Hello,

We run practice courts at tennis academies and need our own ball machine: a tennis ball launcher that watches the player through a camera and places each ball to suit the drill. We own the machines and pay for every repair, so our mechanics must be able to get at the works with hand tools and buy spares off the shelf. We'd take 300 a year.

It stands at the middle of one baseline. It should reach either doubles sideline from the far service line to the far baseline, at up to 110 km/h, with topspin or backspin. Flat drives leave at 10° or less, lobs at 35° or more. The fastest drill needs a ball every 3 seconds. The outside must stand still while it aims, or players read the shot. Balls are approved ones, 65.4 to 68.6 mm and about 58 g; it should hold 150.

Coaches wheel it out alone, over sills of 20 mm. Stowed, it must fit a bay 550 mm wide, 850 deep and 900 high, and weigh no more than 27 kg without balls. It works in sun, clay dust and felt fluff, but not in rain.

It should run four hours on a charge, on 24 V, and draw about 450 W at full work. Our chargers give 29.4 V and 3 A through a 5.5 by 2.1 mm plug. One red button must stop every drive, with everything at rest within 8 seconds.

We're aiming at 3,000 euros a machine, ex works. We know you are a sheet-metal and machining shop: tooling for the whole machine must stay under 50,000 euros, and one fitter builds each machine without lifting gear.

Regards,
Head of equipment

The designer's answer:

**What one shot asks for**

A 58 g ball at 110 km/h (30.6 m/s) carries 27 J. An air cannon gives no spin, and a throwing arm gives one kind at best. Two driven wheels give both speed and spin, and set one above the other they make topspin and backspin. Side by side they would only curve the ball sideways.

I take wheels of 140 mm at the root of a concave tread, 186 mm apart, so the gap is 46 mm. A 67 mm ball touches them over about 91 mm of travel, which makes the recoil 27 J / 0.091 m = 300 N. I estimate the squeeze at 500 N. Each wheel must then pull 150 N, a friction of 0.3, which rubber on felt should give. Slots under the upper wheel's mount set the gap by ±4 mm.

A wheel has about 0.7 kg at 60 mm radius, or 0.0025 kg m². Trimming its speed by 10% takes 0.11 N m s, half a second at the motor's 0.22 N m. A 150 W brushless motor for each wheel is enough.

The motor's shaft is only 30 mm long. With the motor's face on the head's plate, 43 mm from the ball's line, the shaft would end 13 mm short of the wheel's middle. A cup therefore carries the motor into the wheel, its face 20 mm from that line. The squeeze then bends the 14 mm shaft over 16 mm: 8 N m / 269 mm³ = 30 MPa. A separate wheel shaft with a belt would add bearings and a part to replace.

**Aiming behind a window that stands still**

Turning the whole machine would show the shot and swing some 33 kg. I turn only the head and its yoke, about 7.6 kg, inside a fixed shell. The far service line's doubles corner lies 16.7° off the middle, so pan gets ±20°. Tilt runs from 8 to 39°.

The window limits the design. With the tilt axis at the nip, the ball's path would wander more in it, so the axis crosses the ball's line 25 mm further forward. A 67 mm ball then clears the sill by 10.9 mm at 8°, and the top edge by 10.4 mm at 39° and full pan. A straight ball's recoil also passes through the tilt axis and does not turn the worm. The head's weight, 54 N about 30 mm behind the axis, keeps the worm wheel on one flank, so its backlash does not reach the aim.

All three slow axes use the same worm gear motor, 4.9 N m at 21 rpm, so the customer stocks one spare.
- Tilt needs about 1.7 N m. The worm locks itself, so there is no brake.
- Pan needs about 0.7 N m: 0.11 kg m² brought to 72°/s in 0.2 s. The 55 mm crank, 92 mm link and 80 mm lever give at least 4.8 N m and cross the full range in about 0.6 s. A belt would need tensioning and would collect clay; two rod ends are cheap spares.
- The feeder's needs come below.

**Taking the recoil to the floor**

At 8° of tilt the recoil puts about 60 N m on the pan bearing's seat. The lower wheel swings down to 81 mm above the floor, so a post with two spaced ball bearings has no room. A crossed roller bearing takes the moment in 15 mm of height. The worst of its eight inner M4 screws sees 4 × 60 N m / (8 × 0.045 m) = 670 N.

The yoke is 5 mm aluminium sheet bent to a channel, with a bolted right cheek and a brace across the rear. The bearing's seat hangs under two angle rails beneath the 2.5 mm base, because the base alone would flex. I estimate 1 mm of give at the nip for 160 N, so the head kicks about 2 mm. That must be measured.

Standing on its wheels, the machine would roll back with every shot. It stands on four rubber feet, with the 150 mm wheels hanging 3 mm clear until it is tipped. A shot pushes 24 kg back at 0.074 m/s, and a friction of 0.5 stops that within 1 mm.

**One ball at a time**

A disc with four 72 mm pockets sweeps balls over the deck to a 76 mm drop hole. It spans 25 to 45 mm above the deck, so it pushes a ball near its middle. A spring-wire hairpin roofs the hole and holds the next ball back; a rigid roof would trap a half-seated ball or a finger. Twenty balls a minute need 5 rpm, or 6 if one pocket in six comes up empty, and the motor gives 21. If all 85 N of balls dragged on the disc at 80 mm radius with a friction of 0.5, it would need 3.4 N m of the motor's 4.9. A sensor confirms each ball.

The ball falls through a stretching hose of 80 mm bore into a stainless trough on the head. The trough slopes 42° to the ball's line, so at 39° of tilt it still falls 3° toward the wheels. Only its short end lip then rises, by 15°, and the ball must roll over it with the speed of its fall.

**Tools we can afford**

An injection mould for a shell nearly half a metre wide would eat the tooling budget. The shell is rotationally moulded in 4 mm HDPE and the hopper vacuum-formed in ASA; both tools are simple and both plastics stand sun. Rotational moulding wants rounded edges and an even wall, so the shell is faceted with 16 mm radii, and its openings are routed afterwards. Beyond these, only the small hose spigots and the wheels' rubber treads need moulds. Brackets, deck and trays are laser-cut and bent, which needs no tools. Bearing seats and hubs are turned or milled from 6061.

**Power, cables and dust**

The two wheel drivers are limited to 7 A each and the three gear motors take 1.4 A each: 18.2 A, or 437 W. Computer, camera and sensors bring it to about 450 W. The 24 V, 13 Ah battery holds 312 Wh, an average of 78 W over four hours.

The stop button drops three relays. The wheel drivers stay awake to brake: 1.7 N m s at 0.3 N m is under 6 s.

The launch motors' cables hang free from the head to clips on the yoke, then rise in a slack loop to the boards. The feeder deck roofs those boards. The pan bearing is sealed, and seat and base have drains for clay and felt.

**Building and opening it**

The fitter builds the head on a bench, slides it into the yoke and sets both on the base. Pan drive, battery cage, posts and boards follow, then the complete feeder deck. The shell comes down over them, held by eight screws from below and two through the front foot. Battery, control panel, hopper and tow handle go on last. A 228 by 150 mm opening behind the control panel reaches every plug on the controller board.

**Against the brief**

- Size: met, 498 by 749 by 808 mm over hopper rim and stowed handle, for a bay of 550 by 850 by 900.
- Mass: I specify 24 kg, the sum of the parts. That is under 27; to be weighed.
- 150 balls: met. They fill about 39 litres, and the hopper's bowl holds about 54.
- Ball sizes: met in the feeder. The largest has 3.4 mm to spare in a pocket and under the hairpin. The wheels squeeze the smallest by 19.4 mm instead of 21, so its grip is to be tested.
- Reach: the aim is met, with ±20° of pan for 16.7°, and 8 to 39° of tilt for 10° and 35°. Where the balls land is to be tested.
- 110 km/h with spin: to be tested. The wheels reach 171 km/h at the root; the grip is an estimate.
- A ball every 3 s: to be tested, for empty pockets and for the 3° trough and its rising lip at full lob.
- Still outside: met for the shell, though a sharp eye may see the head move behind the window. Its white motor cover and light grey guard must become matt black, and players must then try to read the shot.
- Wheeling out alone: to be tested. About 70 N on the drawn-out handle tips the full machine, but pulling it up a 20 mm sill from rest takes some 321 N × 51 / 55 = 300 N. If a coach can't manage that, it needs larger wheels.
- Sills: clearance met, 26 mm under the rails when towed, for 20 mm.
- Four hours: to be tested. A steady 450 W empties the battery in 42 minutes; if drills average over 78 W, it must be larger.
- 450 W: met at rated currents. With all gear motors at their 2 A limit it is briefly about 490 W.
- Charger: met. The 5.5 by 2.1 mm socket is rated 30 V and 3 A, for your 29.4 V and 3 A.
- Stop within 8 s: to be tested.
- Repairs: partly met. Hand tools open the machine, and bearings, motors, drivers and rod ends are bought parts. A tight fit would call for a press, so the tilt bearings slide by hand onto 12 g6 journals. Their play is 0.017 mm at most, and the 32 H7 housings add up to 0.036 mm; over the 128 mm between the bearings it turns the head by 0.024°, or 10 mm at 24 m. Whether the shots wear it looser has to be tested. But the controller board comes only from us, a launch wheel is reached only with the shell off, and a worn tread means a new wheel. Would you accept the board and the launch wheels as spares from us?
- Sun, clay and felt: to be tested.
- One fitter: to be tested. Head and yoke weigh only about 8 kg, but the shell's screws go in from below, which takes a stand that is open underneath.
- Price and tooling: not costed. Quotes for 300 a year must be set against 3,000 and 50,000 euros before release. The cheap plastic tools, the bent sheet and the shared gear motor serve it.

Other weak spots: the hose may rub the feeder's gear motor in the last 2° of downward tilt, so it must be led clear or the motor given a smooth shield. The open window lets rain in, and an arm, so play needs supervision. That can't save a hand from wheels that run on for almost 6 s, and a way out for a 68.6 mm ball is a way in for a hand. Guarding the wheels is therefore missed: only the lower one has a plate in front, and an arm also gets past the head to their open right side and to the trough, where they draw in. Before release a guard must close off both wheels right up to the ball's way, where they push a hand out instead of drawing it in; a dummy arm must show how badly they can still hurt it there. Its shape round front, top, right side and rear has still to be worked out: it must clear the camera, the hose and the yoke at every aim, and come off with hand tools. The model doesn't have this guard yet. The pan bearing's hole pattern must be checked against the supplier's drawing before the first order.

design.py (build123d, millimetres) builds the pieces and their assembly, and ends with product, the parts list, where each made piece names the folder of its shop programs. Part 1 of 3:

FILE: design.py
"""Two-wheel tennis ball launching robot: pan, tilt, two launch wheels and a ball feeder in a faceted shell."""

import functools
import math

from build123d import *


UP = (Align.CENTER, Align.CENTER, Align.MIN)
DOWN = (Align.CENTER, Align.CENTER, Align.MAX)
UNDER = Plane((0, 0, 0), (1, 0, 0), (0, 0, -1))


def sin(degrees):
    return math.sin(math.radians(degrees))


def cos(degrees):
    return math.cos(math.radians(degrees))


def tan(degrees):
    return math.tan(math.radians(degrees))


def polar(radius, degrees, about=(0, 0)):
    return about[0] + radius * cos(degrees), about[1] + radius * sin(degrees)


def grid(xs, ys):
    return [(x, y) for y in ys for x in xs]


def shifted(places, by):
    return [(x + by[0], y + by[1]) for x, y in places]


def both(value, about=0):
    return about - value, about + value


# ---------------------------------------------------------------- shell
shell_wall = 4
shell_edge = 16
shell_floor = 52
top_z = 476
top_slope = 4.5
top_frame = Location((0, 0, top_z), (top_slope, 0, 0))

# Corners of the right half, from the front to the rear
brow = (152, -178, top_z - 178 * tan(top_slope))
crest = (180, 90, top_z + 90 * tan(top_slope))
nape = (170, 250, top_z + 250 * tan(top_slope))
nose = (106, -322, 222)
chin = (119, -322, 180)
toe_mid = (90, -284, shell_floor)
toe = (195, -276, shell_floor)
waist = (235, -178, 198)
keel = (232, 150, 135)
hip = (221, 290, 232)
tail = (200, 290, 85)
heel = (200, 284, shell_floor)

window_w = 264
window_z = (231, 382)
window_r = 12
window_lip = 2
window_depth = 10
window_back = -219
window_edge = 5
window_side = ((134.5, -215, 370), (134.5, -262, 240), (141, -270, 240))
recess_top = (67, 162)
recess_foot = (95, 70)
recess_depth = 8
plinth = [(124, -154), (152, 80), (149, 217)]  # locates the hopper's neck
plinth_r, plinth_edge = 14, 6
plinth_fill, window_fill = 0.75, 0.55  # the melt gathers in tight ridges, so their inner radius is less than one wall smaller
feed_y = 72
dish_d, dish_h, dish_slope = 226, 7, 10
dish_notch = (90, 204)  # width and rear edge of the separator's way
floor_opening = [(140, -252), (164, -228), (164, 152), (172, 167), (172, 268), (68, 268), (68, 254)]
wheel_slot_x, wheel_slot_z, wheel_slot_y = (124, 172), 152, 260  # the transport wheels stand out through the rear wall
floor_screws = [*grid(both(174), (-215, -40, 135)), *grid(both(50), (264,)), *grid(both(65), (-265,))]
insert_hole, insert_seat = 7.5, (13, 1)  # hole and spot face of a rivet nut
rear_lean = math.degrees(math.atan2(hip[1] - nape[1], nape[2] - hip[2]))
rear_frame = Plane((0, *hip[1:]), (-1, 0, 0), (0, cos(rear_lean), sin(rear_lean)))  # the leaning rear wall, from its lower edge
panel_frame = rear_frame.shift_origin(rear_frame.from_local_coords((0, 110)))
panel_opening = (228, 150)  # a hand reaches every plug of the board through it
panel_screws = grid(both(125), (-65, 0, 65))
door_frame = Plane((0, hip[1], 146), (-1, 0, 0), (0, 1, 0))
door_opening = (190, 92)
door_screws = grid(both(107), both(32))
opening_r = 8

# ---------------------------------------------------------------- hopper, in the frame of the shell's top
hopper_wall = 2.6
hopper_h, hopper_lift = 307, 0.1
band_h = 23
band_draft = 9
neck_h = 30
neck_draft = 3
rim = [(114, -323), (249, -156), (243, 324)]
eave = [(112, -313, hopper_h - band_h), (239, -153, hopper_h - band_h), (233, 313, hopper_h - band_h)]
shoulder = [(153, -194, neck_h), (190, -10, neck_h), (186, 242, neck_h)]
neck = [(134, -171), (160, 80), (157, 223)]
sight_slot = [(66, 233), (84, 225), (126, 50), (97, 49)]
sight_r = 3
rim_slot_h, rim_slot_z = 5.5, 298
rim_slot_front = (121, 159)
rim_slot_rear = (137, 193)
catch_w, catch_h, catch_z = 154, 14, 17
catch_play, catch_lead, catch_thread = 1, 0.8, 10
catch_y = (-178, -168, -158)  # tip, root of the tongue, back
catch_screws = grid(both(50), (-163,))
latch_slot, latch_z = (16, 9), 15  # in the neck's rear wall, for the pin of the latch

# ---------------------------------------------------------------- tow handle and hopper latch
handle_lean = 7
handle_frame = Plane((0, 322, 222), (-1, 0, 0), (0, cos(handle_lean), -sin(handle_lean)))  # face of its cross bars, at the lower screws
handle_span, handle_pitch, handle_bar = 304, 245, (30, 12)
handle_tube, handle_rod, handle_tube_l = (24, 16), (20, 12), 425
handle_grip, handle_grip_d, handle_stroke = 475, 26, 350  # the grip is 690 above the floor; drawn out, 1040, where 70 N tip the full machine
handle_screws = grid(both(45), (0, handle_pitch))
bracket_t, bracket_w, bracket_ear = 3, 190, (120, 26)
bracket_frames = [door_frame.shift_origin((0, hip[1], 208)), rear_frame.shift_origin(rear_frame.from_local_coords((0, 210)))]
bracket_legs = (22, 34)
bracket_screws = [grid(both(85), (12,)), grid((-85, -30, 30, 85), (22,))]
bracket_window = (120, 45)
latch_at, latch_tongue, latch_thread, latch_pin, latch_stroke = (0, 74), 28, (12, 27), 6, 9

# ---------------------------------------------------------------- sheet metal and screws
bend_r = {1.5: 2, 2: 2, 2.5: 3, 3: 4, 5: 7}  # inside radius by thickness
clear = {2.5: 2.9, 3: 3.4, 4: 4.5, 5: 5.5, 6: 6.6, 8: 8.5}
clinch_hole = {3: 4.2, 4: 5.4, 5: 6.4}
clinch_body = {3: (6.3, 1.5), 4: (7.9, 2), 5: (8.7, 2)}
thread_pitch = {2.5: 0.45, 3: 0.5, 4: 0.7, 5: 0.8, 6: 1, 8: 1.25}
tap_depth = 13

# ---------------------------------------------------------------- base, foot and transport wheels
base_t = 2.5
base_z = shell_floor - base_t
base_outline = [(90, -277, 30), (184, -266, 20), (184, 163, 10), (127, 163, 5), (127, 222, 10), (72, 222, 3), (72, 273, 5)]
base_drains = (grid(range(-40, 41, 16), (55,)), (100, 10))  # slots that let out water, grit and felt
base_window = ((0, 187), (90, 70))  # under the battery shelf
# Two angles run under the base from the front foot to the axle, and carry the pan bearing's seat
rail_section, rail_x, rail_y, rail_l = (25, 20, 3), 76, 4, 504  # width, depth and wall; outer face; middle; length
rail_line, rail_holes = 62, (-242, -156, -80, 0, 80, 156, 242)  # the second and third hole take the seat
rail_z = base_z - rail_section[2]
rail_screws = grid(both(rail_line), [rail_y + y for y in rail_holes if y not in rail_holes[1:3]])
buffer_d, buffer_h, buffer_seat = 20, 25, 17  # rubber buffer: travel stops, and the four feet's grip against the recoil
foot_lift = 2
foot_size = (160, 30, base_z - foot_lift)
foot_opening = (104, 35)
foot_r, foot_edge = 14, 5
foot_screws = floor_screws[-2:]
foot_bore = (buffer_d + 0.5, buffer_h - foot_lift)
foot_holes = [(x, foot_size[1] / 2) for x, _ in foot_screws]
rear_feet, rear_foot = grid(both(96), (152,)), (26, base_z - buffer_h)
# The wheels hang 3 clear of the floor until the machine is tipped back. The shell's heel lies inside their rim, so they meet a kerb first,
# and towed at 25 to 50 degrees the shell stays 33 off the ground, the rails 26
axle_d, axle_y, axle_z = 12, 246, 78
axle_tab = (36, 37)
axle_tab_x = base_outline[-1][0] + bend_r[base_t] + base_t
tyre_d, tyre_w, tyre_hub_w = 150, 26, 28
axle_spacer, axle_washer = (13, 16, 55), (13, 24, 2.5)  # the tabs stand over the rails, and spacers hold the wheels out
clip_groove, clip_groove_w, clip_t = 10, 1.25, 1.2  # DIN 6799 10
wheel_play = 1
clip_x = axle_tab_x + axle_spacer[2] + axle_washer[2] + tyre_hub_w + wheel_play
axle_l, axle_chamfer = 339, 0.8

# ---------------------------------------------------------------- worm gearmotor, the same for pan, tilt and feeder
gear_box = (68, 44, 30)
gear_nose = 22
gear_holes = grid(both(18), both(18))
gear_boss = (14, 2)
gear_shaft_d, gear_shaft_l = 8, 28
gear_key, gear_key_depth, gear_key_z = (20, 2, 2), 1, 16  # DIN 6885 A
set_screw_l = 6
gear_can_d, gear_tail = 31, 118
gear_lead = (gear_tail, 0, -16)
sensor_d, sensor_l, sensor_nut = 8, 40, 4  # M8 x 1 barrel

# ---------------------------------------------------------------- pan
pan_y = -114
pan_range = 20
pan_overrun = 3
ring_d, ring_h = (95, 66, 35), 15  # crossed roller bearing RU66: outside, race, bore
ring_holes, ring_circles = 8, (83, 45)  # RU66: holes in each ring; circles of the outer ring's counterbores and the inner ring's M4
ring_counterbore = (8, 4.4)
ring_outer_screws, ring_inner_screws = ([polar(circle / 2, n * 360 / ring_holes) for n in range(ring_holes)] for circle in ring_circles)
yoke_t, cheek_t = 5, 3
yoke_z = 62
ring_z = yoke_z - ring_h
seat_size, seat_r, seat_well, seat_floor = (143, 96, 10), 8, 99, 5
seat_boss, seat_pilot, seat_lead, seat_bore = 58, ring_d[2] - 0.06, 0.4, 24
seat_z = base_z - seat_size[2]
seat_ear = rail_z - seat_z
seat_screws = grid(both(rail_line), [rail_y + y - pan_y for y in rail_holes[1:3]])
seat_drain_d, seat_drains = 10, [polar(43, a) for a in range(45, 360, 90)]
lever_r, lever_angle, lever_w = 80, -44, 28
lever_pin = polar(lever_r, lever_angle)
link_l, link_angle = 92, 17
crank_r, crank_angle = 55, -68  # far from its dead centres at both stops
crank_pin = polar(link_l, link_angle, (lever_pin[0], pan_y + lever_pin[1]))
crank_axis = polar(-crank_r, crank_angle, crank_pin)
crank_w, crank_t, crank_flag = 22, 12, 36
crank_z = 116
flag_step = (20, 7)  # start and depth of the step under the tail, which keeps it out of the home sensor's blind zone
link_neck = (10, 3)  # on crank and link post: the rod ends' shanks pass 2.5 above both
pan_spacer_l = 55
pan_plate_z = shell_floor + pan_spacer_l
pan_plate = [(-30, -68), (28, -68), (28, 47), (-12, 47), (-26, 20)]  # about the crank's axis
pan_spacers = [(-22, -60), (22, -60), (20, 34)]
pan_sensor = polar(crank_flag, 94)  # the crank's tail covers it on one side of the middle
eye_d, eye_w, eye_ball_w, eye_l, eye_ball_d = 20, 7, 9, 30, 12.7  # rod end M6
neck_z = crank_z + crank_t + link_neck[1]
link_z = neck_z + eye_ball_w / 2
link_post = (20, neck_z - yoke_z - yoke_t)
pan_buffer_r = 83
pan_buffers = [polar(pan_buffer_r, lever_angle + way * (pan_range + pan_overrun + math.degrees(math.asin((lever_w + buffer_d) / 2 / pan_buffer_r))),
                     (0, pan_y)) for way in (1, -1)]
stop_post = (28, 36)
stop_posts = [(38, 110), (-46, 53)]  # their buffers stand 1 degree past each end of the tilt
stop_z = yoke_t + stop_post[1] + buffer_h

# ---------------------------------------------------------------- tilt
# The tilt axis crosses the ball's line 25 ahead of the nip, toward the window: a ball of 67 clears its edges by 10 at any aim.
# The head hangs behind it with 1.4 to 1.7 N m, so that the worm wheel always lies on one flank
pivot_y, pivot_h, nip_back = -24, 191, 25
tilt_now = 18
tilt_range, tilt_overrun = (8, 39), 1
head = Location((0, pan_y + pivot_y, yoke_z + pivot_h), (-tilt_now, 0, 0)) * Pos(0, nip_back)  # from the nip: y runs back, z to the upper wheel
trunnion_at = (-nip_back, 0)
left_cheek_x, right_cheek_x = -78, 66  # inner faces
cheek_nose = 26
nose_y, nose_z = pivot_y - cheek_nose, both(cheek_nose, pivot_h)
# The yoke is a channel: both its bends run on past the pan bearing, and take the recoil to it. With seat and rails it gives 1 mm to 160 N
# at the nip; a ball of 130 km/h kicks the head 2 mm, and stresses yoke and seat with about 70 MPa at most
yoke_y, yoke_root = (-48, 139), yoke_t + bend_r[yoke_t]
yoke_left, yoke_right = left_cheek_x + bend_r[yoke_t], right_cheek_x - yoke_root
yoke_flange = [(-18, yoke_root, 0), (yoke_y[1], yoke_root, 0), (yoke_y[1], 52, 8), (45, 52, 30), (-18, 30, 8)]
yoke_relief = 10
yoke_floor = [(yoke_left, yoke_y[0], 0), (22, yoke_y[0], 3), (yoke_right - 2, yoke_flange[0][0] - yoke_relief / 2), (yoke_right, yoke_flange[0][0]),
              (yoke_right, yoke_y[1]), (yoke_left, yoke_y[1])]
yoke_window = ((-18, 100), (66, 44))
left_cheek = [(yoke_y[0], yoke_root, 0), (yoke_y[1], yoke_root, 0), (yoke_y[1], 130), (88, 174, 30), (2, nose_z[1], 20), (nose_y, nose_z[1]),
              (nose_y, nose_z[0]), (0, nose_z[0], 25), (32, 128, 40), (32, 52, 35), (yoke_y[0], 30, 8)]
left_window = ((92, 62), (32, 45))
right_cheek = [(42, 18, 6), (yoke_y[1], 18, 6), (yoke_y[1], 172, 20), (40, nose_z[1], 40), (nose_y, nose_z[1]), (nose_y, nose_z[0]),
               (40, nose_z[0], 30), (79, 120, 30), (79, 56, 20), (42, 46, 6)]
brace_screws = grid((127,), (32, 112))
cheek_screws = [(52, 32), brace_screws[0]]
# The brace closes the rear of both cheeks to a box; the head's tail swings in its saddle
brace_t, brace_z, brace_ear, brace_saddle = 2, (20, 124), 22, (48, 62)
brace_x = (left_cheek_x - yoke_t, right_cheek_x + cheek_t)
brace_frame = Plane((0, yoke_y[1] + bend_r[brace_t], 0), (-1, 0, 0), (0, 1, 0))
tilt_sensor = (88, 134)  # in the left cheek
bearing = (12, 32, 10)  # 6201
housing_w, housing_t, housing_seat, housing_bore, housing_r, housing_lead = 46, 14, 11, 26, 5, 0.5
housing_fit = 32.02  # 32 H7: the outer ring stands still under its load, and slides in
housing_spigot = (22, yoke_t - 0.6)  # shorter than the thinnest sheet, so that motor and housing clamp the cheek
housing_pilot, housing_relief = gear_boss[0] + 0.05, 1
journal_fit = 11.99  # 12 g6 over the zinc: the bearing slides on by hand
trunnion_shoulder, trunnion_hub = 16, 22
drive_flange = (62, 5)
drive_hub_l = 10
drive_pilot = (20, 2)
drive_screw_r, drive_screw_angles = 25, range(95, 360, 120)
drive_screws = [polar(drive_screw_r, a, trunnion_at) for a in drive_screw_angles]
drive_set_angle = 155
drive_set_z = drive_flange[1] + drive_hub_l / 2
drive_holes = [polar(drive_screw_r, drive_set_angle + 90 - a) for a in drive_screw_angles]
idle_pilot, idle_collar, idle_recess = trunnion_hub - 0.03, 5, 2

# ---------------------------------------------------------------- launch head
wheel_w = 56
wheel_root_d, wheel_rim_d, wheel_land = 140, 152, 4
wheel_pitch = 186  # a gap of 46 squeezes a ball of 67 with about 500 N, grip enough for 130 km/h
wheel_axes = [(0, wheel_pitch / 2), (0, -wheel_pitch / 2)]
gap_adjust = 4
hub_d, hub_rim, hub_fillet = 128, 5, 2
hub_lip = (3, 2.5)  # length and thickness of the rim's two lips, round which the tread hooks
hub_web = (18, 24)  # its faces, from the wheel's left side
hub_boss_d, hub_boss_l = 28, 48
# The motor's face lies inside the wheel, 20 from the nip's middle: the squeeze bends the shaft with 8 N m (30 MPa),
# and loads the front bearing, a 6203 that bears 4750 N, with 720 N
motor_x = -20
motor_w, motor_d, motor_l, motor_flange = 60, 59, 85, 8  # 60 flange: pilot 50, four M5 on a circle of 70, shaft 14 x 30
motor_pilot = (50, 3)
motor_holes = [polar(35, a) for a in range(45, 360, 90)]
motor_shaft_d, motor_shaft_l, motor_shoulder, motor_thread_l = 14, 30, (17, 4), 14
key = (18, 5, 5)  # DIN 6885 A
key_depth = 2.3
wheel_spacer = (14.1, 20, 6)
wheel_washer = (5.5, 24, 3)
mount_flange, mount_d, mount_bore, mount_floor = (104, 8), 87, 81, 5
mount_screws = [polar(47, a) for a in range(45, 360, 90)]
plate_t = 6
plate_x = -43  # the face toward the wheels
plate_back = plate_x - plate_t
mount_h = motor_x - plate_x + mount_floor
plate_outline = [(-82, -135), (42, -135), (57, -120), (57, -32), (122, -20), (146, 6), (100, 42), (42, 112), (42, 139), (-45, 139), (-82, 98)]
plate_r = 7
front_y = -90  # face of cover and guard
FRONT = Plane((0, front_y, 0), (-1, 0, 0), (0, 1, 0))  # the head's face, seen from behind
thin_t, cover_t, guard_t = 1.5, 2, 3
cover_x = (-136.5, plate_x + cover_t)
cover_z = (-69, -58, 100)  # foot of the left wall, foot of the right return, top
cover_tab = (-127, -53.5, -96)
cover_slot = ((-87, 18), (24, 9))  # airs the motors
cover_wall, cover_return = 65, 23
cover_brow = (50, 50)  # length and angle
cover_screws = grid((-73,), both(48))
guard_x, guard_z, guard_r = 31, (-135, -63), 6
guard_tab = ((-34, 24), 17, 30)  # sides, length, angle
guard_screws = grid((-73,), (-115, -80))
plate_taps = [*drive_screws, *cover_screws, *guard_screws]

# The trough is a tangent to the upper wheel; its frame lies on its floor, at the mouth.
ball_way = 76
guide_slope = 42
guide_lead = 50
guide_mouth = polar(guide_lead, guide_slope, polar(wheel_root_d / 2 + ball_way, guide_slope - 90, wheel_axes[0]))
guide_frame = Location((0, *guide_mouth), (guide_slope, 0, 0))
guide_l, guide_floor, guide_h = 68, 36, 66
guide_lip = (22, 18)  # length, angle
guide_ear = (28, 13)  # width, length
guide_screws = grid((-54, -22), (40,))  # along the trough, above its floor
tie_section, tie_at, tie_holes, tie_pins = (40, 10), (-25, -8), grid(both(6), (0,)), grid(both(15), (0,))  # under the trough
dowel_press, dowel_slip, dowel_depth = 3.99, 4.02, 7  # two at each end of the tie bar put both trunnions on one axis
trough_screws, tie_screws, tie_dowels = ([polar(above, guide_slope + 90, polar(along, guide_slope, guide_mouth)) for along, above in places]
                                         for places in (guide_screws, shifted(tie_holes, tie_at), shifted(tie_pins, tie_at)))
side_t = 6
drive_seat_z = plate_back - left_cheek_x - housing_t + housing_seat - bearing[2]
idle_seat_z = right_cheek_x + plate_x - side_t + idle_recess - housing_t + housing_seat - bearing[2]
side_nose, tilt_stop = 16, tilt_range[1] + tilt_overrun
side_foot = [polar(stop_z - pivot_h, tilt_stop + 90, polar(y - pivot_y, tilt_stop, trunnion_at)) for y in both(13, stop_posts[0][1] - 3)]
side_outline = [(-nip_back - side_nose, -side_nose, 15), (50, -side_nose, 20), (100, -22, 20), *side_foot, (152, 27), (120, 18, 8), (92, 48), (62, 34),
                (30, side_nose, 20), (-nip_back - side_nose, side_nose, 15)]
spigot_l, spigot_wall, spigot_t, spigot_ring, spigot_ear, spigot_root = 26, 2.4, 2.4, 88, 16, 0.6
spigot_screws = grid(both(51), (0,))
spigot_draft, spigot_lead = 0.75, 1.2
hose_d, hose_wall, hose_bend, hose_rib = 81, 1, 110, 13
cuff_d, cuff_z, cuff_grip, cuff_l, cuff_wall = 80, 6, 11, 24, 3

# ---------------------------------------------------------------- frame and feeder
post_w, post_slot, post_lip, post_port = 20, 6, 1.8, 4.2  # 20 x 20 section, slot 6
posts = [*grid(both(140), (35,)), *grid(both(115), (155,))]
post_thread = 14
deck_t, deck_z = 2, 431
post_l = deck_z - shell_floor
deck_top = deck_z + deck_t
deck_half, deck_y, deck_flange = 152, (-42, 232), (10, 220, 14)
deck_upstand = 7  # the deck roofs the boards, and sheds water and grit past their sides
disc_d, disc_t, disc_z = 218, 20, 458
pocket_d, pocket_r, pocket_edge = 72, 68, 2.5
pockets = [polar(pocket_r, a) for a in range(0, 360, 90)]
disc_turn = -12
index_r, notch_r = 106, 9
notches = [polar(disc_d / 2 + 3, a) for a in range(45, 360, 90)]  # the index sensor looks through them, outside the pockets' path
drop_y = feed_y + pocket_r
feed_hub_z = deck_top + 3
feed_hub_h = disc_z - feed_hub_z
feed_hub = (24, 16)
feed_flange_d = 54
feed_pilot = (20, 10)
feed_screws = [polar(20, a) for a in range(45, 360, 90)]
cap_t, cap_h, cap_d = 5, 27, (30, 14)
stirrer, stirrer_tip, stirrer_thread = (10, 58), 3, 21
finger_d, finger_h, finger_stud = 15, 20, 10  # soft rubber: they stir the balls, and fold over before a hand
fingers = [polar(88, a) for a in range(45, 360, 90)]
index_sensor = (-index_r, feed_y)
# The separator is a hairpin of spring wire, 27 above the disc, with a coil behind each leg
wire_d, wire_bend = 2, 4
separator_y, separator_z, separator_half = (110, 196), 506, 20  # nose and uprights; height of the legs; half their distance
coil_r, coil_turns, coil_pitch = 8, 3.25, 2.4
hook_y, hook_tail = 214, 6
separator_screws = grid(both(separator_half + coil_turns * coil_pitch - wire_bend), (hook_y,))
clamp_z, clamp_size, clamp_stem = deck_top + wire_d, (70, 20), 24
ball_sensor_y, ball_sensor_z = 183, 448
# The camera hangs from the deck, just behind the window's top edge and beside the ball's way
camera_at, camera_body, camera_lens = (80, -165, 374), (30, 13.5), (12, 6.5)
camera_screws = grid(both(10), (0,))
arm_t, arm_w, arm_flange, arm_lap = 2, 36, 8, 34
arm_screws = grid(both(10, camera_at[0]), (deck_y[0] + arm_lap - 8,)) + [(camera_at[0], deck_y[0] + 10)]

# ---------------------------------------------------------------- electrics
tray_t, tray_y, tray_z = 2, 190, (200, 400)
tray_half = posts[-1][0] + post_w / 2
tray_flange, tray_window = 44, ((166, 300), (26, 110))
tray_washer = (4.3, 9, 0.8)
tray_screws = grid((posts[-1][1],), (225, 375))
tray_frame = Plane((0, tray_y + tray_t, 0), (-1, 0, 0), (0, 1, 0))  # its rear face, seen from the rear
standoff_h = 6
board_size, board_t, board_r, board_at = (160, 96), 1.6, 3, (-36, 341)
board_holes = [*grid(both(75), both(43)), (0, 0)]
lower_plugs = {"upper signal": -60, "upper power": -39, "battery": -10, "brake": 22, "lower power": 41,
               "lower signal": 61}  # along the board's lower edge
upper_plugs = {"feeder": -61, "pan": -42, "pan home": -27, "tilt home": -15.5, "tilt": -0.5, "ball": 14.5, "panel": 27, "index": 39.5,
               "computer": 54.5}
computer_size, computer_at = (56, 85), (86, 341)
computer_holes = grid(both(24.5), (-19, 39))
driver_size, driver_at = (100, 50, 22), grid((-70, 60), (235,))
driver_holes = grid(both(46), (0,))
resistor_size, resistor_at, resistor_holes = (28, 70, 13), (-5, 238), grid((0,), both(30))
board_screws = shifted(board_holes, board_at)
computer_screws = shifted(computer_holes, computer_at)
driver_screws = [*(p for at in driver_at for p in shifted(driver_holes, at)), *shifted(resistor_holes, resistor_at)]
shelf_t, shelf_z, shelf_y, shelf_half, shelf_foot = 2, 104, (143, 232), 102, 14
shelf_legs = (2 * shelf_half, 108)  # widths at front and rear
shelf_screws = [p for width, y in zip(shelf_legs, (shelf_y[0] - 10, shelf_y[1] + 10)) for p in grid(both(width / 2 - 14), (y,))]
battery_size, battery_x, battery_y = (124, 132, 76), -18, 150
cage_y, cage_foot, cage_stop, cage_play = (battery_y + bend_r[shelf_t], 226), 14, (80, 22), 0.8
cage_flare = (11, 30)  # length and angle of the mouth's lead-in
shelf_h, cage_h = shelf_z - shell_floor, battery_size[2] + cage_play + shelf_t
cage_screws = grid(both(battery_size[0] / 2 + 12.5, battery_x), (168, 214))
shelf_window, cage_windows = (100, 54), ((84, 44), (40, 44))  # under the battery, above it and beside it
pad_size = (100, 50, 12)  # the door squeezes it by a third
panel_t, panel_size, door_t, door_size = 2, (268, 172), 2, (232, 104)
panel_parts = {"stop": (-62, -34), "switch": (-6, -34), "fuse": (38, -34), "jack": (78, -44), "lamp": (78, -18), "charging fuse": (101, -44)}
clip_hole, clip_rise, clip_bore = 6.5, 12, 17
base_clip, left_clip, brace_clip, cover_clip, arm_clip = (123, 70), (108, 100), (54, 46), (-42, 48), (camera_at[0], -80)
tray_clips = [(-90, 280), (62, 360), (-66, 360)]


# ================================================================ skin
def flip(p):
    return -p[0], *p[1:]


def across(a, b):
    """The facet that runs across the machine through two corners."""
    return a, flip(a), b


def level(z):
    return across((1, 0, z), (0, 1, z))


def mirrored(half):
    return [*half, *map(flip, reversed(half))]


def walls(half, z, draft):
    """Facets through a half outline at height z, leaning outward by draft as they rise."""
    ring = [flip(half[0]), *half, flip(half[-1])]
    lean = [Vector(b[1] - a[1], a[0] - b[0]).normalized() * tan(draft) for a, b in zip(ring, ring[1:])]
    return [((*a, z), (*b, z), (a[0] + n.X, a[1] + n.Y, z + 1)) for a, b, n in zip(ring, ring[1:], lean)]


def facet_core(facets, inside, radius):
    """The symmetric convex body whose faces lie one edge radius inside the facets."""
    core = Solid.make_box(2000, 2000, 2000, Plane((-1000, -1000, -700)))
    for corners in facets:
        for a, b, c in [corners] if corners[1] == flip(corners[0]) else [corners, map(flip, corners)]:
            normal = (Vector(b) - a).cross(Vector(c) - a).normalized()
            normal = normal if normal.dot(Vector(a) - inside) > 0 else -normal
            core = core.split(Plane(Vector(a) - normal * radius, z_dir=normal), Keep.BOTTOM)
    return core.solid()


def faceted(facets, inside, radius, grow=0):
    """A faceted body with all edges rounded, grown or shrunk evenly."""
    return facet_core(facets, inside, radius).offset_3d(None, radius + grow, kind=Kind.ARC)


def creases(solid, where):
    """The sharp edges of a solid whose middle passes the test where."""
    sides = {}
    for face in solid.faces():
        for edge in face.edges():
            sides.setdefault(edge, []).append(face)
    return [e for e, f in sides.items() if len(f) == 2 and where(e @ 0.5) and f[0].normal_at(e @ 0.5).dot(f[1].normal_at(e @ 0.5)) < cos(10)]


shell_facets = [across(brow, nape), across(brow, nose), across(nose, chin), across(chin, toe_mid), across(toe, heel), across(heel, tail),
                across(tail, hip), across(hip, nape),
                (brow, waist, toe), (brow, waist, crest), (waist, crest, hip), (waist, hip, keel), (waist, toe, heel), (chin, toe_mid, toe)]
shell_middle = (0, 0, 250)


@functools.cache
def shell_body(grow):
    return faceted(shell_facets, shell_middle, shell_edge, grow)


def chin_y(z):
    return chin[1] + (toe_mid[1] - chin[1]) * (chin[2] - z) / (chin[2] - shell_floor)


@functools.cache
def shell_skin(inset):
    """The closed moulding before its openings are routed: its outside, or the surface that lies inset below it."""
    sill = window_z[0] - window_lip
    with BuildPart() as pocket:
        add(faceted([across((1, window_back, 0), (0, window_back, 1)), across((1, -400, 0), (0, -400, 1)), level(sill), level(600), window_side],
                    (0, -300, 300), window_r, inset))
        add(shell_body(-window_depth - inset), mode=Mode.SUBTRACT)
    head, foot = ((x, chin_y(z) + depth, z) for (x, z), depth in ((recess_top, recess_depth), (recess_foot, 0)))
    recess = faceted([across(head, foot), level(head[2]), level(0), across((1, -400, 0), (0, -400, 1)), (head, foot, (head[0], -400, head[2]))],
                     (0, -350, 120), 3, inset)
    with BuildPart() as dish:
        add(faceted([*walls(plinth, 0, -neck_draft), level(-40), level(70)], (0, 0, 20), plinth_r, -inset))
        with BuildSketch(Plane.XZ.offset(-feed_y)):
            z, flat, far = dish_h - inset / cos(dish_slope), dish_d / 2 - 20, 400
            Polygon((0, z - 20 * tan(dish_slope)), (flat, z - 20 * tan(dish_slope)), (far, z + (far - dish_d / 2) * tan(dish_slope)), (far, 90),
                    (0, 90), align=None)
        revolve(axis=Axis((0, feed_y, 0), (0, 0, 1)), mode=Mode.SUBTRACT)
        fillet(creases(dish.part, lambda p: p.Z > dish_h), plinth_edge - plinth_fill * inset)
    with BuildPart() as skin:
        add(shell_body(-inset))
        add(top_frame * dish.part)
        fillet(creases(skin.part, lambda p: abs(p.Z + inset - top_z - p.Y * tan(top_slope)) < 0.1), 3 + inset)
        add(pocket.part, mode=Mode.SUBTRACT)
        mouth, floor = sorted(Wire.combine(creases(skin.part, lambda p: p.Y < window_back + 10 and sill - 10 < p.Z < window_z[1] + 20)),
                              key=lambda w: w.center().Y)
        fillet(mouth.edges(), window_edge - window_fill * inset)
        fillet(floor.edges(), window_lip + inset)
        add(recess, mode=Mode.SUBTRACT)
    return skin.part


def rounded(corners, radius):
    """A polygon with round corners; a corner's third number is a radius of its own."""
    with BuildSketch() as outline:
        Polygon(*(c[:2] for c in corners), align=None)
        for c in corners:
            if r := c[2] if len(c) > 2 else radius:
                fillet(outline.vertices().sort_by_distance((*c[:2], 0))[0], r)
    return outline.sketch


def box_corners(width, height, about=(0, 0)):
    return [(about[0] + x * width / 2, about[1] + y * height / 2) for x, y in ((-1, -1), (1, -1), (1, 1), (-1, 1))]


def window_outline():
    return rounded(box_corners(window_w, window_z[1] - window_z[0], (0, sum(window_z) / 2)), window_r)


def dish_outline():
    with BuildSketch() as outline:
        with Locations((0, feed_y)):
            Circle(dish_d / 2)
        with Locations((0, dish_notch[1])):
            RectangleRounded(dish_notch[0], 60, opening_r, align=(Align.CENTER, Align.MAX))
    return outline.sketch


def panel_outline():
    return rounded(box_corners(*panel_opening, (0, panel_frame.origin.Z)), opening_r)


def door_outline():
    return rounded(box_corners(*door_opening, (0, door_frame.origin.Z)), opening_r)


def floor_outline():
    return rounded(mirrored(floor_opening), 7)


def wheel_slots():
    (inside, outside), low = wheel_slot_x, shell_floor - 10
    return [rounded(box_corners(outside - inside, wheel_slot_z - low, (x, (low + wheel_slot_z) / 2)), opening_r) for x in both((inside + outside) / 2)]


def insert_places():
    """The rivet nuts of floor, panel, door and handle brackets, each with its z out of the wall."""
    walls_and_holes = [(panel_frame, panel_screws), (door_frame, door_screws), *zip(bracket_frames, bracket_screws)]
    return [*(Pos(*p, shell_floor) * UNDER.location for p in floor_screws),
            *(frame.location * Pos(*p) for frame, places in walls_and_holes for p in places)]


def shell_holes():
    """Mouth, direction and diameter of every drilled hole."""
    top = Plane(top_frame)
    return [*((place.position, -Plane(place).z_dir, insert_hole) for place in insert_places()),
            *((top.from_local_coords(p), -top.z_dir, 4.5) for p in catch_screws)]


def make_shell():
    with BuildPart() as openings:
        extrude(Plane.XZ.offset(150) * window_outline(), 200, dir=(0, -1, 0))
        extrude(Pos(Z=450) * dish_outline(), 100, dir=(0, 0, 1))
        extrude(Pos(Z=shell_floor - 1) * floor_outline(), 16, dir=(0, 0, 1))
        for outline in (panel_outline(), door_outline()):
            extrude(Plane.XZ.offset(-240) * outline, 60, dir=(0, 1, 0))
        for outline in wheel_slots():
            extrude(Plane.XZ.offset(-wheel_slot_y) * outline, 60, dir=(0, 1, 0))
        for at, along, d in shell_holes():
            with Locations(Plane(at, z_dir=along)):
                Cylinder(d / 2, 2 * shell_wall + 2)
        with Locations(*insert_places()):
            Cylinder(insert_seat[0] / 2, 2 * insert_seat[1])
    with BuildPart() as shell:
        add(shell_skin(0))
        add([shell_skin(shell_wall), openings.part], mode=Mode.SUBTRACT)
    return shell.part


@functools.cache
def hopper_body(grow):
    """Rim band, bowl and neck as one body, longer than the hopper at both ends."""
    with BuildPart() as body:
        add(faceted([*walls(rim, hopper_h, band_draft), level(hopper_h - band_h), level(hopper_h + 40)], (0, 0, hopper_h), 10, grow))
        add(faceted([across(eave[0], shoulder[0]), (eave[0], eave[1], shoulder[0]), (eave[1], shoulder[0], shoulder[1]),
                     (eave[1], eave[2], shoulder[1]), across(eave[2], shoulder[2]),
                     level(neck_h), level(hopper_h - 9)], (0, 0, 150), 12, grow))
        add(faceted([*walls(neck, 0, neck_draft), level(-20), level(80)], (0, 0, 20), 18, grow))
        fillet(creases(body.part, lambda p: abs(p.Z + grow - neck_h) < 0.1), 2.5 - grow)
    return body.part


def hopper_slots(rear):
    """The slots that are routed from the front, or from the rear, as seen along y."""
    with BuildSketch() as slots:
        x0, x1 = rim_slot_rear if rear else rim_slot_front
        with Locations(((x0 + x1) / 2, rim_slot_z)):
            SlotOverall(x1 - x0, rim_slot_h)
        if not rear:
            add(rounded(sight_slot[::-1], sight_r))
        mirror(about=Plane.YZ)
        if rear:
            with Locations((0, latch_z)):
                RectangleRounded(*latch_slot, 3)
        else:
            with Locations((0, catch_z)):
                RectangleRounded(catch_w + 2 * catch_play, catch_h + 2 * catch_play, 3)
    return slots.sketch


def make_hopper():
    with BuildPart() as hopper:
        add(hopper_body(0))
        add(hopper_body(-hopper_wall), mode=Mode.SUBTRACT)
        Box(600, 800, hopper_h, align=UP, mode=Mode.INTERSECT)
        extrude(Plane.XZ.offset(160) * hopper_slots(False), 200, dir=(0, -1, 0), mode=Mode.SUBTRACT)
        extrude(Plane.XZ.offset(-200) * hopper_slots(True), 180, dir=(0, 1, 0), mode=Mode.SUBTRACT)
    return hopper.part


# ================================================================ sheet-metal features
def sheet(plane, outline, t):
    extrude(plane * outline, t, dir=plane.z_dir)


def fold(plane, at, toward, width, t, angle=90, radius=None):
    """Bends the sheet that lies t thick on plane, along the edge whose middle is at and which faces toward; a positive angle folds up.
    Gives the flange's plane, with y running away from the bend."""
    out, radius = plane.x_dir * cos(toward) + plane.y_dir * sin(toward), radius or bend_r[t]
    edge = Plane(plane.from_local_coords(at), out.cross(plane.z_dir), plane.z_dir)
    axis = Axis(edge.from_local_coords((0, 0, t + radius if angle > 0 else -radius)), edge.x_dir * math.copysign(1, angle))
    revolve(Face(Wire.make_polygon([edge.from_local_coords((x, 0, z)) for x, z in box_corners(width, t, (0, t / 2))])), axis, abs(angle))
    return Plane(axis.position + (edge.origin - axis.position).rotate(axis, abs(angle)), edge.x_dir, edge.z_dir.rotate(axis, abs(angle)))


def flange(plane, at, toward, width, length, t, angle=90, corner=4, radius=None):
    """A bend and its straight flange."""
    leg = fold(plane, at, toward, width, t, angle, radius)
    sheet(leg, rounded([(-width / 2, 0, 0), (width / 2, 0, 0), (width / 2, length), (-width / 2, length)], corner), t)
    return leg


def holes(plane, places, d, reach=4):
    with Locations(plane):
        with Locations(*places):
            Cylinder(d / 2, 2 * reach, mode=Mode.SUBTRACT)


def window(plane, at, size, reach=4):
    extrude(plane * rounded(box_corners(*size, at), opening_r), reach, both=True, mode=Mode.SUBTRACT)


def turned(profile):
    """Revolves a profile of (radius, z) about z."""
    revolve(Plane.XZ * rounded(profile, 0), Axis.Z)


def setback(t):
    """From where a square bend starts to the outside of its flange."""
    return bend_r[t] + t


# ================================================================ base
def make_base():
    with BuildPart() as base:
        sheet(Plane.XY, rounded(mirrored(base_outline), 0), base_t)
        for way, toward in ((1, 0), (-1, 180)):
            flange(Plane.XY, (way * base_outline[-1][0], axle_y), toward, *axle_tab, base_t, corner=12)
        holes(Plane.YZ, [(axle_y, axle_z - base_z)], axle_d + 0.2, axle_l)
        holes(Plane.XY, [*floor_screws, *posts, *shifted(seat_screws, (0, pan_y)), *shifted(pan_spacers, crank_axis)], clear[5])
        holes(Plane.XY, [*pan_buffers, *rear_feet, *rail_screws], clinch_hole[5])
        holes(Plane.XY, shelf_screws, clinch_hole[4])
        holes(Plane.XY, [base_clip], clip_hole)
        holes(Plane.XY, [(0, pan_y)], seat_well)
        with BuildSketch():
            with Locations(*base_drains[0]):
                SlotOverall(*base_drains[1], rotation=90)
        extrude(amount=base_t, mode=Mode.SUBTRACT)
        window(Plane.XY, *base_window)
    return base.part


def make_rail():
    """A stock angle; the left rail is the right one, turned end for end."""
    width, depth, wall = rail_section
    with BuildPart() as rail:
        section = [(0, 0), (width, 0), (width, wall), (wall, wall), (wall, depth), (0, depth)]
        extrude(Plane.XZ * rounded(section, 0), rail_l / 2, both=True)
        holes(Plane.XY, grid((rail_x - rail_line,), rail_holes), clear[5])
    return rail.part


def foot_outline():
    (width, _, height), (inside, depth) = foot_size, foot_opening
    return rounded(mirrored([(width / 2, 0, foot_r), (width / 2, height, 0), (inside / 2, height, 0), (inside / 2, height - depth, 10)]), 0)


def make_foot():
    """The black bow under the nose: front foot and lifting grip."""
    with BuildPart() as foot:
        extrude(foot_outline(), foot_size[1], dir=(0, 0, 1))
        fillet([e for e in foot.edges().filter_by(Plane.XY) if e.center().Y < foot_size[2] - 0.1], foot_edge)
        holes(Plane.XZ, foot_holes, clear[5], foot_size[2] + 1)
        holes(Plane.XZ, foot_holes, *foot_bore)
    return foot.part


def rear_foot_profile():
    r, height, bore = rear_foot[0] / 2, rear_foot[1], clear[5] / 2
    return [(bore, 0), (r - 1, 0), (r, 1), (r, height), (bore, height)]


def make_rear_foot():
    """Stands on a rubber buffer, and keeps the transport wheel beside it off the floor."""
    with BuildPart() as foot:
        turned(rear_foot_profile())
    return foot.part


def axle_end():
    """One end of the axle from the clip's groove out, as (radius, z)."""
    r, end = axle_d / 2, axle_l / 2
    return [(r, clip_x), (clip_groove / 2, clip_x), (clip_groove / 2, clip_x + clip_groove_w), (r, clip_x + clip_groove_w), (r, end - axle_chamfer),
            (r - axle_chamfer, end), (0, end)]


def make_axle():
    with BuildPart() as axle:
        turned([*axle_end(), *((r, -z) for r, z in reversed(axle_end()))])
    return axle.part


def make_axle_spacer():
    with BuildPart() as spacer:
        ring(*axle_spacer)
    return spacer.part


def post_section():
    half, slot, lip = post_w / 2, post_slot / 2, post_w / 2 - post_lip
    side = [(-slot, half), (-slot, lip), (-5.5, lip), (-5.5, 6.6), (-2.8, 3.9), (2.8, 3.9), (5.5, 6.6), (5.5, lip), (slot, lip), (slot, half),
            (half - 1, half), (half, half - 1)]
    return [(round(x * cos(a) + y * sin(a), 2), round(y * cos(a) - x * sin(a), 2)) for a in range(0, 360, 90) for x, y in side]


def make_post():
    with BuildPart() as post:
        extrude(rounded(post_section(), 0), post_l, dir=(0, 0, 1))
        holes(Plane.XY, [(0, 0)], post_port, post_l)
        for z in (0, post_l):
            holes(Plane.XY.offset(z), [(0, 0)], 5, post_thread)
    return post.part


# ================================================================ pan
def seat_outline():
    return rounded(box_corners(*seat_size[:2]), seat_r)


def make_bearing_seat():
    """Hangs under both rails and carries the pan bearing's inner ring. Its well lies 2.5 below the rings and is open at front and rear;
    water, clay and felt fall out there, through its drains and through its bore."""
    boss, pilot, shoulder, top = seat_boss / 2, seat_pilot / 2, ring_z - seat_z, seat_size[2]
    with BuildPart() as seat:
        extrude(seat_outline(), seat_ear, dir=(0, 0, 1))
        with Locations((0, 0, seat_floor)):
            Box(seat_well, seat_size[0], top, align=UP, mode=Mode.SUBTRACT)
        turned([(0, 0), (boss, 0), (boss, shoulder), (pilot, shoulder), (pilot, top - seat_lead), (pilot - seat_lead, top), (0, top)])
        holes(Plane.XY, [(0, 0)], seat_bore, top)
        holes(Plane.XY, seat_drains, seat_drain_d, top)
        holes(Plane.XY, ring_inner_screws, clear[4], top)
        holes(Plane.XY, seat_screws, 5, top)
    return seat.part


def make_yoke():
    """Floor on the pan bearing's outer ring, with the link's lever, the left cheek, and the flange that carries the right cheek."""
    cheek, wall, (front, rear) = Plane.YZ.offset(left_cheek_x - yoke_t), Plane.YZ.offset(right_cheek_x - yoke_t), yoke_y
    with BuildPart() as yoke:
        with BuildSketch():
            add(rounded(yoke_floor, 0))
            SlotCenterPoint(polar(lever_r / 2, lever_angle), lever_pin, lever_w)
            with Locations(yoke_floor[2]):
                Circle(yoke_relief / 2, mode=Mode.SUBTRACT)
            with Locations(yoke_window[0]):
                RectangleRounded(*yoke_window[1], 15, mode=Mode.SUBTRACT)
        extrude(amount=yoke_t)
        fold(Plane.XY, (yoke_left, (front + rear) / 2), 180, rear - front, yoke_t)
        sheet(cheek, rounded(left_cheek, 10) - rounded(box_corners(*left_window[1], left_window[0]), 15), yoke_t)
        fold(Plane.XY, (yoke_right, (yoke_flange[0][0] + rear) / 2), 0, rear - yoke_flange[0][0], yoke_t)
        sheet(wall, rounded(yoke_flange, 0), yoke_t)
        holes(cheek, [(pivot_y, pivot_h)], housing_spigot[0] + 0.2, yoke_t)
        holes(cheek, shifted(gear_holes, (pivot_y, pivot_h)), clear[4], yoke_t)
        holes(cheek, [tilt_sensor], clear[sensor_d], yoke_t)
        holes(cheek, [left_clip], clip_hole, yoke_t)
        holes(cheek, brace_screws, clinch_hole[5], yoke_t)
        holes(wall, cheek_screws, clinch_hole[5], yoke_t)
        holes(Plane.XY, ring_outer_screws, 4, yoke_t)
        holes(Plane.XY, stop_posts, clear[5], yoke_t)
        holes(Plane.XY, [lever_pin], clear[6], yoke_t)
        holes(Plane.XY, [(0, 0)], ring_d[1] + 2, yoke_t)
    return yoke.part


def make_right_cheek():
    cheek = Plane.YZ.offset(right_cheek_x)
    with BuildPart() as part:
        sheet(cheek, rounded(right_cheek, 10), cheek_t)
        holes(cheek, shifted(gear_holes, (pivot_y, pivot_h)), clear[4])
        holes(cheek, [(pivot_y, pivot_h)], housing_spigot[0] + 0.2)
        holes(cheek, cheek_screws, clear[5])
        holes(cheek, brace_screws[1:], clinch_hole[5])
    return part.part


def make_brace():
    t, (low, top), (half, seat) = brace_t, brace_z, brace_saddle
    left, right = brace_x[0] + bend_r[t], brace_x[1] - bend_r[t]
    with BuildPart() as brace:
        web = [(left, low), (right, low), (right, top), (half + 8, top, 3), (half, seat, 25), (-half, seat, 25), (-half - 8, top, 3), (left, top)]
        sheet(brace_frame, rounded([flip(p) for p in web], 0), t)
        for x, toward in ((left, 0), (right, 180)):
            flange(brace_frame, (-x, (low + top) / 2), toward, top - low, brace_ear, t, -90)
        holes(Plane.YZ, brace_screws, clear[5], t - brace_x[0])
        holes(brace_frame, [flip(brace_clip)], clip_hole)
    return brace.part


def tapped(plane, places, d, depth):
    """Blind tapped holes into the face that lies on plane: the thread, and the tap drill's deeper hole with its point."""
    core, deep = (d - thread_pitch[d]) / 2, depth + 2 * thread_pitch[d]
    hole = Solid.revolve(Face(Wire.make_polygon([(0, 0, 0), (d / 2, 0, 0), (d / 2, 0, -depth), (core, 0, -depth), (core, 0, -deep),
                                                 (0, 0, -deep - 0.6 * core)])), 360, Axis.Z)
    add([plane.location * Pos(*place) * hole for place in places], mode=Mode.SUBTRACT)


def post_outline(d, length, neck=None):
    r = d / 2
    top = [(r, length - neck[1] - 0.5), (r - 0.5, length - neck[1]), (neck[0] / 2, length - neck[1]),
           (neck[0] / 2, length)] if neck else [(r, length - 0.5), (r - 0.5, length)]
    return [(0, 0), (r - 0.5, 0), (r, 0.5), *top, (0, length)]


def make_stop_post():
    with BuildPart() as post:
        turned(post_outline(*stop_post))
        for face in (UNDER, Plane.XY.offset(stop_post[1])):
            tapped(face, [(0, 0)], 5, tap_depth)
    return post.part


def make_link_post():
    with BuildPart() as post:
        turned(post_outline(*link_post, link_neck))
        for face in (UNDER, Plane.XY.offset(link_post[1])):
            tapped(face, [(0, 0)], 6, tap_depth)
    return post.part


def make_pan_plate():
    with BuildPart() as plate:
        sheet(Plane.XY, rounded(pan_plate, 6), cheek_t)
        holes(Plane.XY, [(0, 0)], gear_boss[0] + 0.3)
        holes(Plane.XY, gear_holes, clinch_hole[4])
        holes(Plane.XY, pan_spacers, clear[5])
        holes(Plane.XY, [pan_sensor], clear[sensor_d])
    return plate.part


def crank_outline():
    with BuildSketch() as outline:
        with Locations(((crank_r - crank_flag) / 2, 0)):
            SlotCenterToCenter(crank_r + crank_flag, crank_w)
    return outline.sketch

def gear_shaft_seat(z, length):
    """In the bore for a gear motor's shaft: the keyway toward +x, and from +y the M5 hole of a set screw that takes up the play."""
    Box(gear_shaft_d / 2 + gear_key_depth, gear_key[1], 4 * gear_shaft_l, align=(Align.MIN, Align.CENTER, Align.CENTER), mode=Mode.SUBTRACT)
    with Locations(Plane((0, 0, z), z_dir=(0, 1, 0))):
        Cylinder(2.5, length, align=UP, mode=Mode.SUBTRACT)


def make_crank():
    """Pan crank; the rod end's ball stands on its neck, and its tail is the flag of the home sensor."""
    with BuildPart() as crank:
        extrude(crank_outline(), crank_t)
        with Locations((-flag_step[0], 0, 0)):
            Box(crank_flag, crank_w, flag_step[1], align=(Align.MAX, Align.CENTER, Align.MIN), mode=Mode.SUBTRACT)
        with Locations((crank_r, 0, crank_t)):
            Cylinder(link_neck[0] / 2, link_neck[1], align=UP)
        holes(Plane.XY, [(0, 0)], gear_shaft_d, crank_t)
        holes(Plane.XY, [(crank_r, 0)], 6, crank_t + link_neck[1])
        gear_shaft_seat(crank_t / 2, crank_w)
    return crank.part


# ================================================================ tilt
def make_housing():
    """Tilt bearing housing: a 32 H7 seat for a 6201; its spigot stands in the cheek, and centres the gear motor's boss."""
    with BuildPart() as housing:
        extrude(rounded(box_corners(housing_w, housing_w), housing_r), housing_t)
        Cylinder(housing_spigot[0] / 2, housing_spigot[1], align=DOWN)
        chamfer(housing.edges().sort_by(Axis.Z)[0], housing_lead)
        holes(Plane.XY.offset(housing_t), [(0, 0)], housing_fit, housing_seat)
        chamfer(housing.edges().filter_by(GeomType.CIRCLE).filter_by(lambda e: abs(e.radius - housing_fit / 2) < 0.01).sort_by(Axis.Z)[-1],
                housing_lead)
        holes(Plane.XY.offset(housing_t), [(0, 0)], housing_bore, housing_seat + housing_relief)
        holes(Plane.XY, [(0, 0)], housing_pilot, housing_t)
        holes(Plane.XY, gear_holes, 4, housing_t)
    return housing.part


def journal(z):
    """Shoulder and bearing seat of a trunnion whose bearing starts at z."""
    r = journal_fit / 2
    return [(trunnion_shoulder / 2, z), (r, z), (r, z + bearing[2] - 0.5), (r - 0.5, z + bearing[2])]


def drive_trunnion_profile():
    (d, t), (pilot, deep), hub, bore = drive_flange, drive_pilot, trunnion_hub / 2, gear_shaft_d / 2
    return [(bore, -deep), (pilot / 2 - 0.52, -deep), (pilot / 2 - 0.02, 0.5 - deep), (pilot / 2 - 0.02, 0), (d / 2 - 0.5, 0), (d / 2, 0.5),
            (d / 2, t - 0.5), (d / 2 - 0.5, t), (hub, t),
            (hub, t + drive_hub_l), (trunnion_shoulder / 2, t + drive_hub_l), *journal(drive_seat_z), (bore, drive_seat_z + bearing[2])]


def make_drive_trunnion():
    with BuildPart() as trunnion:
        turned(drive_trunnion_profile())
        holes(Plane.XY, drive_holes, clear[4], drive_flange[1])
        gear_shaft_seat(drive_set_z, trunnion_hub)
    return trunnion.part


def idle_trunnion_profile():
    hub = idle_pilot / 2
    return [(3, 0), (hub - 0.5, 0), (hub, 0.5), (hub, idle_collar), (trunnion_shoulder / 2, idle_collar), *journal(idle_seat_z),
            (3, idle_seat_z + bearing[2])]


def make_idle_trunnion():
    with BuildPart() as trunnion:
        turned(idle_trunnion_profile())
    return trunnion.part


# ================================================================ launch head
def motor_seats():
    """Openings for both motors and screw holes for their mounts; the upper ones are slots, to set the wheel gap."""
    with BuildSketch() as seats:
        for d, places in ((motor_d + 0.4, [(0, 0)]), (clear[5], mount_screws)):
            with Locations(*shifted(places, wheel_axes[0])):
                SlotCenterToCenter(2 * gap_adjust, d, rotation=90)
            with Locations(*shifted(places, wheel_axes[1])):
                Circle(d / 2)
    return seats.sketch


def make_motor_plate():
    with BuildPart() as plate:
        sheet(Plane.XY, rounded(plate_outline, plate_r), plate_t)
        extrude(motor_seats(), plate_t, mode=Mode.SUBTRACT)
        holes(Plane.XY, [trunnion_at], drive_pilot[0], plate_t)
        holes(Plane.XY, plate_taps, 4, plate_t)
        holes(Plane.XY, trough_screws, clear[4], plate_t)
        holes(Plane.XY, tie_screws, clear[5], plate_t)
        holes(Plane.XY, tie_dowels, dowel_slip, plate_t)
    return plate.part


def mount_profile():
    (flange_d, flange_t), wall, bore, pilot, seat = mount_flange, mount_d / 2, mount_bore / 2, motor_pilot[0] / 2, mount_h - mount_floor
    return [(bore + 0.5, 0), (flange_d / 2, 0), (flange_d / 2, flange_t), (wall, flange_t), (wall, mount_h - 1), (wall - 1, mount_h),
            (pilot, mount_h), (pilot, seat + 0.5), (pilot + 0.5, seat), (bore, seat), (bore, 0.5)]


def make_motor_mount():
    """A cup on the motor plate that carries the motor's face inside the wheel"""
    with BuildPart() as mount:
        turned(mount_profile())
        holes(Plane.XY.offset(mount_h), motor_holes, clear[5], mount_floor)
        holes(Plane.XY, mount_screws, 5, mount_flange[1])
    return mount.part


def rim_end(right=False):
    """One end of the hub's rim, from its outside round the lip to its inside, as (radius, z)."""
    rim, (length, t) = hub_d / 2, hub_lip
    end = [(rim, length), (rim - t, length), (rim - t, 2 * length), (rim - hub_rim, 2 * length)]
    return [(r, wheel_w - z) for r, z in end] if right else end


def make_hub():
    """Launch wheel hub, dished from both sides and keyed to the motor shaft."""
    with BuildPart() as hub:
        inside, boss, bore, (left, right) = hub_d / 2 - hub_rim, hub_boss_d / 2, motor_shaft_d / 2, hub_web
        turned([(bore + 0.5, left), (inside, left, hub_fillet), *reversed(rim_end()), *rim_end(True), (inside, right, hub_fillet),
                (boss, right, hub_fillet), (boss, hub_boss_l), (bore, hub_boss_l), (bore, left + 0.5)])
        Box(bore + key_depth, key[1], hub_boss_l, align=(Align.MIN, Align.CENTER, Align.MIN), mode=Mode.SUBTRACT)
    return hub.part


def make_tread():
    """Concave tread of natural rubber, 60 Shore A, vulcanised onto the primed hub and hooked round both lips of its rim.
    At 6500 rpm it pulls on the bond with 0.5 MPa, a tenth of what this bears."""
    with BuildPart() as tread:
        with BuildSketch(Plane.XZ):
            with BuildLine():
                inside, rim = hub_d / 2 - hub_rim, wheel_rim_d / 2
                Polyline((rim, wheel_land), (rim, 0), (inside, 0), *reversed(rim_end()), *rim_end(True), (inside, wheel_w), (rim, wheel_w),
                         (rim, wheel_w - wheel_land))
                ThreePointArc((rim, wheel_w - wheel_land), (wheel_root_d / 2, wheel_w / 2), (rim, wheel_land))
            make_face()
        revolve(axis=Axis.Z)
        fillet([e for face in tread.faces().filter_by(Plane.XY).sort_by(SortBy.AREA)[-2:] for e in face.outer_wire().edges()], 1.5)
    return tread.part


def make_guide():
    """Stainless trough from the hose to the nip."""
    t, back = thin_t, -setback(thin_t)
    width, middle, trim = guide_l + back, (back - guide_l) / 2, bend_r[thin_t] * tan(22.5)
    rise = -plate_x - t - guide_floor / 2
    with BuildPart() as guide:
        floor = Plane.XY.offset(-t)
        sheet(floor, rounded(box_corners(guide_floor - 2 * trim, width, (0, middle)), 0), t)
        flange(floor, (0, -guide_l), 270, guide_floor - 6, guide_lip[0], t, guide_lip[1])
        for way, toward in ((1, 0), (-1, 180)):
            facet_l = rise / cos(45) - 2 * trim
            facet = flange(floor, (way * (guide_floor / 2 - trim), middle), toward, width, facet_l, t, 45, corner=0)
            wall = flange(facet, (0, facet_l), 90, width, guide_h - rise - trim, t, 45, corner=6)
            flange(wall, (-way * width / 2, ball_way / 2 + 2 - rise - trim), 90 + 90 * way, *guide_ear, t, -90)
        holes(Plane.YZ, guide_screws, clinch_hole[4], -plate_x + 0.5)
        holes(Plane.XZ, shifted(spigot_screws, (0, ball_way / 2)), clinch_hole[4], 2)
    return guide.part


def make_tie_bar():
    """Ties the side plate to the motor plate, so that the head's weight and recoil don't twist the trough."""
    with BuildPart() as bar:
        Box(*tie_section, -2 * plate_x, align=UP)
        for face in (UNDER, Plane.XY.offset(-2 * plate_x)):
            tapped(face, tie_holes, 5, tap_depth)
        holes(Plane.XY, tie_pins, dowel_press, dowel_depth + 1)
        holes(Plane.XY.offset(-2 * plate_x), tie_pins, dowel_press, dowel_depth + 1)
    return bar.part


def make_side_plate():
    """Carries the idle trunnion in a 22 H7 recess; its foot meets the buffer at the top of the tilt."""
    with BuildPart() as plate:
        sheet(Plane.XY, rounded(side_outline, 5), side_t)
        holes(Plane.XY.offset(side_t), [trunnion_at], trunnion_hub, idle_recess)
        holes(Plane.XY, [trunnion_at], clear[6], side_t)
        holes(Plane.XY, trough_screws, clear[4], side_t)
        holes(Plane.XY, tie_screws, clear[5], side_t)
        holes(Plane.XY, tie_dowels, dowel_slip, side_t)
    return plate.part


def make_cover():
    t, (left, right), (wall_z, return_z, top), (tab_left, tab_right, tab_z) = cover_t, cover_x, cover_z, cover_tab
    left, right = left + setback(t), right - setback(t)
    with BuildPart() as cover:
        face = [(left, top), (left, wall_z), (tab_left, wall_z, 1), (tab_left, tab_z, 2), (tab_right, tab_z, 2), (tab_right, return_z, 1),
                (right, return_z), (right, top)]
        sheet(FRONT, rounded([flip(p) for p in face], 0), t)
        flange(FRONT, (-left, (wall_z + top) / 2), 0, top - wall_z, cover_wall, t, corner=10)
        flange(FRONT, (-right, (return_z + top) / 2), 180, top - return_z, cover_return, t)
        flange(FRONT, (-(tab_left + tab_right) / 2, top), 90, tab_right - tab_left, cover_brow[0], t, cover_brow[1])
        with BuildSketch(FRONT):
            with Locations(flip(cover_slot[0])):
                SlotOverall(*cover_slot[1], rotation=90)
        extrude(amount=t, mode=Mode.SUBTRACT)
        holes(Plane.YZ.offset(plate_x), cover_screws, clear[4])
        holes(Plane.YZ.offset(cover_x[0]), [cover_clip], clip_hole)
    return cover.part


def make_guard():
    t, (low, top), ((tab_left, tab_right), tab_l, tab_angle) = guard_t, guard_z, guard_tab
    left = plate_back - t + setback(t)
    with BuildPart() as guard:
        sheet(FRONT, rounded([flip(p) for p in [(left, low, 0), (guard_x, low), (guard_x, top), (left, top, 0)]], guard_r), t)
        flange(FRONT, (-left, (low + top) / 2), 0, top - low, cover_return, t)
        flange(FRONT, (-(tab_left + tab_right) / 2, top), 90, tab_right - tab_left, tab_l, t, tab_angle, corner=6)
        holes(Plane.YZ.offset(plate_back), guard_screws, clear[4])
    return guard.part


def spigot_flange():
    with BuildSketch() as outline:
        Circle(spigot_ring / 2)
        SlotCenterToCenter(2 * spigot_screws[1][0], spigot_ear)
        fillet(outline.vertices().filter_by(lambda v: abs(math.hypot(v.X,
                v.Y) - spigot_ring / 2) < 0.01 and abs(abs(v.Y) - spigot_ear / 2) < 0.01), 5)
    return outline.sketch


def make_spigot():
    """Hose spigot, one under the drop hole and one on the trough."""
    with BuildPart() as spigot:
        extrude(spigot_flange(), spigot_t)
        draft, bore = spigot_l * tan(spigot_draft), ball_way / 2
        Cone(bore + spigot_wall, bore + spigot_wall - draft, spigot_l, align=UP)
        fillet(spigot.edges().filter_by(GeomType.CIRCLE).filter_by(lambda e: abs(e.arc_center.Z - spigot_t) < 0.01 and bore < e.radius < spigot_ring / 2 - 1), spigot_root)
        Cone(bore + draft, bore, spigot_l, align=UP, mode=Mode.SUBTRACT)
        chamfer(spigot.faces().sort_by(Axis.Z)[-1].inner_wires()[0].edges(), spigot_lead)
        holes(Plane.XY, spigot_screws, clear[4])
    return spigot.part


# ================================================================ feeder
def make_deck():
    with BuildPart() as deck:
        front, rear = deck_y
        sheet(Plane.XY, rounded(mirrored([(110, front, 20), (deck_half, deck_flange[0] - 10, 6), (deck_half, rear, 0)]), 0), deck_t)
        flange(Plane.XY, (0, rear), 90, 2 * deck_half, deck_upstand, deck_t)
        for way, toward in ((1, 0), (-1, 180)):
            flange(Plane.XY, (way * deck_half, sum(deck_flange[:2]) / 2), toward, deck_flange[1] - deck_flange[0], deck_flange[2], deck_t, -90)
        holes(Plane.XY, [(0, drop_y)], ball_way)
        holes(Plane.XY, [(0, feed_y)], gear_boss[0] + 0.3)
        holes(Plane.XY, [*shifted(gear_holes, (0, feed_y)), *shifted(spigot_screws, (0, drop_y)), *arm_screws], clinch_hole[4])
        holes(Plane.XY, separator_screws, clinch_hole[5])
        holes(Plane.XY, posts, clear[5])
        holes(Plane.XY, [index_sensor], clear[sensor_d])
    return deck.part


def disc_outline():
    with BuildSketch() as outline:
        Circle(disc_d / 2)
        with Locations(*notches):
            Circle(notch_r, mode=Mode.SUBTRACT)
        fillet(outline.vertices().filter_by(lambda v: min(math.dist((v.X, v.Y), p) for p in notches) < notch_r + 0.01), 3)
    return outline.sketch


def make_disc():
    with BuildPart() as disc:
        extrude(disc_outline(), disc_t)
        holes(Plane.XY, pockets, pocket_d, disc_t)
        chamfer(disc.faces().sort_by(Axis.Z)[-1].edges().filter_by(lambda e: abs(e.radius - pocket_d / 2) < 0.01), pocket_edge)
        holes(Plane.XY, [(0, 0)], feed_pilot[0], disc_t)
        holes(Plane.XY, feed_screws, clear[4], disc_t)
        tapped(Plane.XY.offset(disc_t), fingers, 4, tap_depth)
    return disc.part
